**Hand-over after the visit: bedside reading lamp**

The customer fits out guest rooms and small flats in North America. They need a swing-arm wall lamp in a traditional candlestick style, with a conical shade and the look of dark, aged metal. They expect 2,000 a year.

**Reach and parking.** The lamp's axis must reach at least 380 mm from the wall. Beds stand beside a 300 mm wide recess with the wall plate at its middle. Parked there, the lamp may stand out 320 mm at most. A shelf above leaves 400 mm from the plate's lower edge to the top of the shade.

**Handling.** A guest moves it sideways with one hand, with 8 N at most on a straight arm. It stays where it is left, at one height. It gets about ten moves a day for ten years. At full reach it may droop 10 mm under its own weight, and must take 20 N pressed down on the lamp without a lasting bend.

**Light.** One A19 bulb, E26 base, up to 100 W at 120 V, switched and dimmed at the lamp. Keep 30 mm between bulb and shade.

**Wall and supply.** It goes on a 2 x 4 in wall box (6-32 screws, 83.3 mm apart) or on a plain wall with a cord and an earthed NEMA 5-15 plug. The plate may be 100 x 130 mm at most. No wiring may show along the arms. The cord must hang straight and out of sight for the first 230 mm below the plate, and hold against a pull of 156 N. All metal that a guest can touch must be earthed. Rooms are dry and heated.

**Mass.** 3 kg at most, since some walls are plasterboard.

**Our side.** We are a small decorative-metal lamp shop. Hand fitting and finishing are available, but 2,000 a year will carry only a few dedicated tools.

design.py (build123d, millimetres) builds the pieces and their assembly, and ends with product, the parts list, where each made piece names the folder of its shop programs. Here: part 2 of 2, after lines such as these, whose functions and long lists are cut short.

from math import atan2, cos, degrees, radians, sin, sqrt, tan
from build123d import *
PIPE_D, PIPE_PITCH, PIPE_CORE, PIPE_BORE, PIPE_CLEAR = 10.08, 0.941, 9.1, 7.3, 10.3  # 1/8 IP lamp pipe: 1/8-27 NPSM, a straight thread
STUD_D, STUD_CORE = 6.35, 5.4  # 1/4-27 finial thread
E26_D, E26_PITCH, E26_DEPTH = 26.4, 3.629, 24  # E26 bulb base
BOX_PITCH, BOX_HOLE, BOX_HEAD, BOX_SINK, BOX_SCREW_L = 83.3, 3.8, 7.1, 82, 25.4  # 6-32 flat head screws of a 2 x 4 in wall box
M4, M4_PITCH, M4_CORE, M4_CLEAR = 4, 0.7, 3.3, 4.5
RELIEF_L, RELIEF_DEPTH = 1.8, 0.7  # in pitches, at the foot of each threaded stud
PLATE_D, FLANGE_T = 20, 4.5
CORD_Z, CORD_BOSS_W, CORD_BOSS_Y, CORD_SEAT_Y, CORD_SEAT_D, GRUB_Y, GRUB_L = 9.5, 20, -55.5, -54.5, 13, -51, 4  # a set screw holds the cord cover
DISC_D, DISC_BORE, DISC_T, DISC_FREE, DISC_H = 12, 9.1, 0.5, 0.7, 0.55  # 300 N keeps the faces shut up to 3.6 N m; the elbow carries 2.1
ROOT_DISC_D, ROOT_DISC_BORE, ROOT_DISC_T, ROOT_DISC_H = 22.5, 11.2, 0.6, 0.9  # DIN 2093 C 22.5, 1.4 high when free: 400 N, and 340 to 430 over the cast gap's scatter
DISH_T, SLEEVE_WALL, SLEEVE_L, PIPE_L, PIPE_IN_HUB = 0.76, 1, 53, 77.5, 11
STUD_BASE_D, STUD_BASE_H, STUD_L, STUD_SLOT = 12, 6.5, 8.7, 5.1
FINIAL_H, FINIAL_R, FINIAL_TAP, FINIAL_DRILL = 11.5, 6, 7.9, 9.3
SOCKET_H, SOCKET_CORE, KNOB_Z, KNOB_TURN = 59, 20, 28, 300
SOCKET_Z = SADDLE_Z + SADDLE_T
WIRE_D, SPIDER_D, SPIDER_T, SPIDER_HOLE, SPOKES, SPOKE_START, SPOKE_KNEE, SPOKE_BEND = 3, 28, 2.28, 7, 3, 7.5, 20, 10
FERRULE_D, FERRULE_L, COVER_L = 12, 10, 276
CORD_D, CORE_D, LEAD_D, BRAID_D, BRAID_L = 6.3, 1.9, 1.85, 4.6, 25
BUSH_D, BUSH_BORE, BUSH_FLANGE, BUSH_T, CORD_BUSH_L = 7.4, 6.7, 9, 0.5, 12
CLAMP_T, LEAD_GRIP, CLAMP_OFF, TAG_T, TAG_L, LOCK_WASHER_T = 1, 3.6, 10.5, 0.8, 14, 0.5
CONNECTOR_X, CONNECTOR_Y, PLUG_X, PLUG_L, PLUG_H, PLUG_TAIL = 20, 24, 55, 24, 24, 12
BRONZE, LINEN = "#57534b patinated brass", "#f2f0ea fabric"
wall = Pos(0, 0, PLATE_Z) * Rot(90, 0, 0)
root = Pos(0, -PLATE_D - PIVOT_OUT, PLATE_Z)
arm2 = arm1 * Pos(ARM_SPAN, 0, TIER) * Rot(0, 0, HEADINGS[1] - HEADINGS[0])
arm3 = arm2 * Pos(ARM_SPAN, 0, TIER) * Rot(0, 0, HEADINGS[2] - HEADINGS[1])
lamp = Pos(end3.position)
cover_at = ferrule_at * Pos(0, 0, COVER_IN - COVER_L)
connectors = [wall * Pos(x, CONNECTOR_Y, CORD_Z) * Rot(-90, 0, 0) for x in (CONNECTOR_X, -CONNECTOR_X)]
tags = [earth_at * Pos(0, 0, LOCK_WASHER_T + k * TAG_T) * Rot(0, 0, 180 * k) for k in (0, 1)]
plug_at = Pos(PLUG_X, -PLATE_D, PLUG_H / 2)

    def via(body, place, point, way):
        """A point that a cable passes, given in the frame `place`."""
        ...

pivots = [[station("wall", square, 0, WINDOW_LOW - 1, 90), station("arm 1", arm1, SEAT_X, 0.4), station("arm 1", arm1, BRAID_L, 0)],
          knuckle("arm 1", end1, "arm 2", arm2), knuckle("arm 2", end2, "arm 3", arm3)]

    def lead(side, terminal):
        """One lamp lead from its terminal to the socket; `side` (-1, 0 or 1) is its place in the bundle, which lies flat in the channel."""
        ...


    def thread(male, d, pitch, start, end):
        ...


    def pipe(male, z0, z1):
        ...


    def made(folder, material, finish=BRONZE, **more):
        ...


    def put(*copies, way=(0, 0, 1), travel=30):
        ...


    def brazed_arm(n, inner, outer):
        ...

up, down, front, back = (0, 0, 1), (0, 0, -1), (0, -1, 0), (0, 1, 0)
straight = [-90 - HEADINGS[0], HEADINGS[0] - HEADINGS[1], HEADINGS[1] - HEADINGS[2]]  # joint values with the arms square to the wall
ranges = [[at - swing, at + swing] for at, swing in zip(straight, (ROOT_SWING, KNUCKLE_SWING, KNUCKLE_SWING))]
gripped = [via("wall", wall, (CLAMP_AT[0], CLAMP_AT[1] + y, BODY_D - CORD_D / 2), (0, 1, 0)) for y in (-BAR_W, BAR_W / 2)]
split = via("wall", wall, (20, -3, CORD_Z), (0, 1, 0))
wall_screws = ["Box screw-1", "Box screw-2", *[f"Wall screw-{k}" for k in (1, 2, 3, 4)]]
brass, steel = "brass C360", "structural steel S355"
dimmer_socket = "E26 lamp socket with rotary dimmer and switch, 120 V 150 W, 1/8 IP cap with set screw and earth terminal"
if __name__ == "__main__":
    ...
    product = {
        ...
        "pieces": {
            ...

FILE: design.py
            "Lock sleeve": made("lock_sleeve", "brass C260"),
            "Harp stud": made("harp_stud", brass, threads=[thread(True, STUD_D, PIPE_PITCH, [0, 0, RELIEF_L * PIPE_PITCH], [0, 0, STUD_L])]),
            "Finial": made("finial", brass, threads=[thread(False, STUD_D, PIPE_PITCH, [0, 0, 0], [0, 0, FINIAL_TAP])]),
            # Paint would insulate the washer from the harp stud and the finial, which earth the frame
            "Spider washer": made("spider_washer", steel, "zinc steel"),
            "Spoke": made("spoke", steel, "zinc steel"),
            "Top ring": made("top_ring", steel, "zinc steel"),
            "Bottom ring": made("bottom_ring", "PC", "white plastic"),  # it has no earth path, so it isn't metal
            "Shade liner": made("liner", "PC", "white plastic"),
            "Shade cover": made("shade_cover", "fabric", LINEN),  # linen, cut flat and rolled
            "Ferrule": made("ferrule", brass),
            "Cord cover": made("cord_cover", "brass C260"),
            "Top binding": {"bought": "linen bias binding tape 8 wide", "material": "fabric", "finish": LINEN},
            "Bottom binding": {"bought": "linen bias binding tape 11 wide", "material": "fabric", "finish": LINEN},
            "Box screw": {"bought": "slotted flat head screw 6-32 x 1 in", "material": "steel", "finish": "zinc steel"},
            "Wall screw": {"bought": "WOOD 4x35"},  # into wall plugs; these or the box screws are used, and both are drawn
            "Blanking plug": {"bought": "ribbed push-in blanking plug for a 16 hole", "material": "PA6 V0", "finish": "black plastic"},
            "Cover screw": {"bought": "ISO4026 M3x4"},
            "Face screw": {"bought": "slotted raised countersunk screw M4x20", "material": "brass", "finish": BRONZE, "threads": [thread(True, M4, M4_PITCH, [0, 0, -3], [0, 0, -PLATE_D])]},
            "Clamp screw": {"bought": "ISO7045 M4x6"},
            "Earth screw": {"bought": "ISO7045 M4x8"},
            "Clevis screw": {"bought": "ISO7045 M4x10"},
            "Centre pipe": {"bought": f"threaded lamp pipe 1/8 IP x {PIPE_L}", "material": "steel", "finish": "zinc steel", "threads": [pipe(True, 0, PIPE_L)]},
            "Lock washer": {"bought": "toothed lock washer 4.3 x 8 x 0.5, DIN 6798", "material": "spring steel", "finish": "zinc steel"},  # drawn without teeth
            # The disc springs and the barrels' faces bear on bare metal, and so earth each arm from the next
            "Root disc spring": {"bought": f"disc spring washer DIN 2093 C 22.5, free height 1.4, 400 N at {ROOT_DISC_H}", "material": "spring steel", "finish": "steel"},
            "Disc spring": {"bought": f"disc spring washer {DISC_BORE} x {DISC_D} x {DISC_T}, free height {DISC_FREE}, 300 N at {DISC_H}", "material": "spring steel", "finish": "steel"},
            "Socket": {"bought": dimmer_socket, "material": "brass", "finish": BRONZE, "grams": 80,
                       "threads": [pipe(False, 0, 9), thread(False, E26_D, E26_PITCH, [0, 0, SOCKET_H - E26_DEPTH], [0, 0, SOCKET_H])]},
            "Dimmer knob": {"bought": dimmer_socket, "material": "brass", "finish": BRONZE, "grams": 6},
            "Bulb": {"bought": "bulb A19 E26 120 V 100 W", "material": "glass", "finish": "white glass", "grams": 32, "threads": [thread(True, E26_D, E26_PITCH, [0, 0, 6], [0, 0, 27])]},
            "Cord bushing": {"bought": "barbed nylon push-in bushing for a 7.3 hole, 12 long", "material": "PA6", "finish": "black plastic"},
            "Lead bushing": {"bought": "barbed nylon push-in bushing for a 7.3 hole, 4.5 long", "material": "PA6", "finish": "black plastic"},
            "Cord clamp": {"bought": "two-screw cord clamp for 6 to 7 mm cord: steel bar with a ribbed nylon pad, holes 18 apart", "material": "steel", "finish": "zinc steel"},
            "Lead clamp": {"bought": "nylon P-clip cord clamp 3.6 mm", "material": "PA6", "finish": "white plastic"},
            "Earth tag": {"bought": "ring terminal M4, 18 AWG", "material": "copper", "finish": "tin"},
            "Wire connector": {"bought": "twist-on wire connector 300 V, 2 x 18 AWG", "material": "PP", "finish": "orange plastic", "grams": 1},
            "Plug": {"bought": "mains plug NEMA 5-15P 125 V with a 5 A fuse in the live pin, moulded on its cord", "material": "PVC", "finish": "#3a332c plastic", "grams": 30},
        },
        "bodies": {
            "wall": [],
            "arm 1": ["Root drum-1", "Arm-1", "Stem barrel-1", "Swivel stem-1", "Disc spring-1", "Bore cap-1"],
            "arm 2": ["Swivel barrel-1", "Bore cap-2", "Arm-2", "Stem barrel-2", "Swivel stem-2", "Disc spring-2", "Bore cap-3"],
            "arm 3": ["Swivel barrel-2", "Bore cap-4", "Arm-3", "Hub-1", "Bore cap-5", "Centre pipe-1", "Dish-1", "Cup-1", "Candle sleeve-1", "Sleeve cap-1", "Saddle-1",
                      "Socket-1", "Bulb-1", "Harp-1", "Lock sleeve-1", "Lock sleeve-2", "Harp stud-1", "Spider washer-1", "Spoke-1", "Spoke-2", "Spoke-3",
                      "Top ring-1", "Bottom ring-1", "Shade liner-1", "Shade cover-1", "Top binding-1", "Bottom binding-1", "Finial-1"],
            "knob": ["Dimmer knob-1"],
        },

        "joins": [
            # arms and harp stud are silver-brazed by torch, each arm in a jig that holds its barrels' axes parallel
            *[[f"Arm-{n}", other, "solder"] for n, others in ((1, ("Root drum-1", "Stem barrel-1")), (2, ("Swivel barrel-1", "Stem barrel-2")), (3, ("Swivel barrel-2", "Hub-1"))) for other in others],
            ["Harp stud-1", "Harp-1", "solder"],
            ["Cord cover-1", "Ferrule-1", "solder"],  # soft solder, which leaves the tube hard
            ["Root stem-1", "Clevis-1", "press"],
            ["Cord bushing-1", "Cord cover-1", "press"], ["Cord bushing-2", "Cord cover-1", "press"], ["Lead bushing-1", "Backplate-1", "press"], ["Blanking plug-1", "Wall bracket-1", "press"],
            ["Harp-1", "Saddle-1", "snap"],  # its legs are squeezed to go in and out
            # resistance welds, as is the top ring's butt; the frame is zinc-plated after them
            *[[f"Spoke-{k + 1}", other, "weld"] for k in range(SPOKES) for other in ("Spider washer-1", "Top ring-1")],
            ["Shade cover-1", "Shade liner-1", "glue"],
            *[[f"{rim} binding-1", other, "glue"] for rim in ("Top", "Bottom") for other in ("Shade cover-1", f"{rim} ring-1")],
        ],
        "joints": [
            # the ranges run from stop to stop; in some poses the wall or another arm is met first
            {"name": "shoulder", "type": "hinge", "on": "wall", "moves": "arm 1", "at": list(root.position), "axis": up, "range": ranges[0], "holds_by": ["Root disc spring-1", "Root drum-1"]},
            {"name": "elbow", "type": "hinge", "on": "arm 1", "moves": "arm 2", "at": list(arm2.position), "axis": up, "range": ranges[1], "holds_by": ["Disc spring-1", "Swivel barrel-1"], "after": {"wrist": straight[2]}},
            {"name": "wrist", "type": "hinge", "on": "arm 2", "moves": "arm 3", "at": list(arm3.position), "axis": up, "range": ranges[2], "holds_by": ["Disc spring-2", "Swivel barrel-2"], "after": {"elbow": straight[1]}},
            {"name": "dimmer", "type": "hinge", "on": "arm 3", "moves": "knob", "at": list((lamp * Pos(0, 0, SOCKET_Z + KNOB_Z)).position), "axis": back, "range": [0, KNOB_TURN], "holds_by": ["Dimmer knob-1", "Socket-1"]},
        ],
        "stops": [{"joint": joint, "at": at, "between": pair} for joint, ends, pair in zip(
            ("shoulder", "elbow", "wrist"), ranges, (["Arm-1", "Clevis-1"], ["Stem barrel-1", "Swivel barrel-1"], ["Stem barrel-2", "Swivel barrel-2"])) for at in ends],
        "cables": [
            # three-core 18 AWG cord, 2.4 m long and drawn short
            {"d": CORD_D, "finish": "#3a332c plastic", "through": [
                via("wall", plug_at, (-PLUG_TAIL, 0, 0), (-1, 0, 0)), via("wall", cover_at, (0, 0, -30), up), via("wall", cover_at, (0, 0, 0), up),
                via("wall", cover_at, (0, 0, COVER_L + BUSH_T), up), via("wall", wall, (9, -37, CORD_Z + 1), (1, 0.7, 0)), *gripped, split]},
            # its live, neutral and earth cores, each with a slack bow
            {"d": CORE_D, "finish": "black plastic", "through": [split, via("wall", wall, (5, 6, CORD_Z + 1), (0, 1, 0)), via("wall", wall, (14, 18, CORD_Z + 3), (1, 0, 0)), via("wall", connectors[0], (1, 0, 8), up)]},
            {"d": CORE_D, "finish": "white plastic", "through": [split, via("wall", wall, (0, 4, CORD_Z - 2), (-1, 0.5, 0)), via("wall", connectors[1], (-1, 0, 8), up)]},
            {"d": CORE_D, "finish": "green plastic", "through": [split, via("wall", wall, (0, -10, CORD_Z - 3), (-1, -0.5, 0)), via("wall", wall, (-14, -27, CORD_Z), (-1, -0.5, 0)), via("wall", tags[0], (0, TAG_L, TAG_T / 2), (0, -1, 0))]},
            # live, neutral and earth leads to the socket: 18 AWG FEP, 300 V
            *[{"d": LEAD_D, "finish": finish, "through": lead(side, via("wall", place, (-side, 0, 8), down))}
              for side, place, finish in zip((1, -1), connectors, ("black plastic", "white plastic"))],
            {"d": LEAD_D, "finish": "green plastic", "through": lead(0, via("wall", tags[1], (0, TAG_L, TAG_T / 2), (0, 1, 0)))},
            # a braided glass sleeve lies over them through each pivot
            *[{"d": BRAID_D, "finish": "white fabric", "through": [via(body, place, (0, 0, 0), (1, 0, 0)) for body, place in pivot]} for pivot in pivots],
        ],
        "order": [
            # the pivots are greased; each swivel stem gets thread locker, is screwed down, and eased until its knuckle turns at 0.6 to 0.8 N m
            # the root stem is pressed in with a forked shim between the drum and the upper ear
            # the leads are then fed pivot by pivot through both open ends, before pipe and caps, and the cord, its plug on, before the clamps
            # the centre pipe is set in the hub with thread locker and the socket's set screw is tightened, so a tight bulb turns neither
            {"group": "first arm", "steps": [*brazed_arm(1, "Root drum-1", "Stem barrel-1"), put("Root disc spring-1")]},
            {"group": "second arm", "steps": brazed_arm(2, "Swivel barrel-1", "Stem barrel-2")},
            {"group": "third arm", "steps": brazed_arm(3, "Swivel barrel-2", "Hub-1")},
            {"group": "cord cover", "steps": [{"put": ["Cord cover-1"]}, put("Ferrule-1"), put("Cord bushing-1"), put("Cord bushing-2", way=down)]},
            # the sleeves are threaded on before the feet are headed
            {"group": "harp", "steps": [{"put": ["Harp-1"]}, *[{"put": [copy], "along": "Harp-1"} for copy in ("Lock sleeve-1", "Lock sleeve-2")], put("Harp stud-1")]},
            {"group": "shade wall", "steps": [{"put": ["Shade liner-1"]}, put("Shade cover-1", travel=220)]},
            {"group": "shade", "steps": [{"put": ["Spider washer-1"]}, put("Spoke-1", "Spoke-2", "Spoke-3"), put("Top ring-1"), put("@shade wall", way=down, travel=60),
                                         put("Bottom ring-1", way=down), {"put": ["Top binding-1", "Bottom binding-1"], "in_place": "wound"}]},
            {"group": "lamp", "steps": [
                {"put": ["Backplate-1"]}, put("Clevis-1", way=front), put("Lead bushing-1", "Lock washer-1", "Lock washer-2", "Lock washer-3", way=back),
                put("Clevis screw-1", "Clevis screw-2", way=back),
                put("Thrust washer-1", way=front, travel=40), put("@first arm", way=front, travel=50), put("Root stem-1"),
                put("@second arm"), put("Disc spring-1"), put("Swivel stem-1"), put("@third arm"), put("Disc spring-2"), put("Swivel stem-2"),
                *[put(copy, travel=100) for copy in ("Centre pipe-1", "Dish-1", "Cup-1", "Candle sleeve-1", "Sleeve cap-1", "Saddle-1")],
                put("Socket-1", "Dimmer knob-1", travel=50), put("Cap-1", "Bore cap-2", "Bore cap-4"), put("Cap-2", "Bore cap-1", "Bore cap-3", "Bore cap-5", way=down),
                put("@cord cover", way=down), put("Cover screw-1", "Cord clamp-1", "Lead clamp-1", "Earth tag-1", way=back), put("Earth tag-2", way=back),
                put("Clamp screw-1", "Clamp screw-2", "Clamp screw-3", "Earth screw-1", way=back), put("Wire connector-1", "Wire connector-2", way=back)]},
            {"put": ["Wall bracket-1"]}, put("Blanking plug-1", *wall_screws, way=front, travel=50), put("@lamp", way=front), put("Face screw-1", "Face screw-2", way=front),
            put("@harp", travel=50), {"put": ["Bulb-1"], "path": [[0, 0, E26_DEPTH + 1], [0, -80, 0]]}, put("@shade", travel=220), put("Finial-1"), put("Plug-1"),
        ],
        "show": [
            {"move": {"dimmer": KNOB_TURN}, "seconds": 0.8}, {"light": True, "seconds": 0.6},
            {"move": {"shoulder": 30, "elbow": straight[1], "wrist": straight[2]}, "seconds": 1.6},
            {"move": {"shoulder": -60, "elbow": -100, "wrist": 140}, "seconds": 1.6},
            {"move": {"shoulder": 0, "elbow": 0, "wrist": 0}, "seconds": 1.6},
        ],
        "stands": False,
        "mounted": ["Wall bracket-1", *wall_screws],
        "spec": {"volts": 120, "watts": 100, "mates": [["Wall bracket-1", f"holes {BOX_PITCH}"]]},
    }
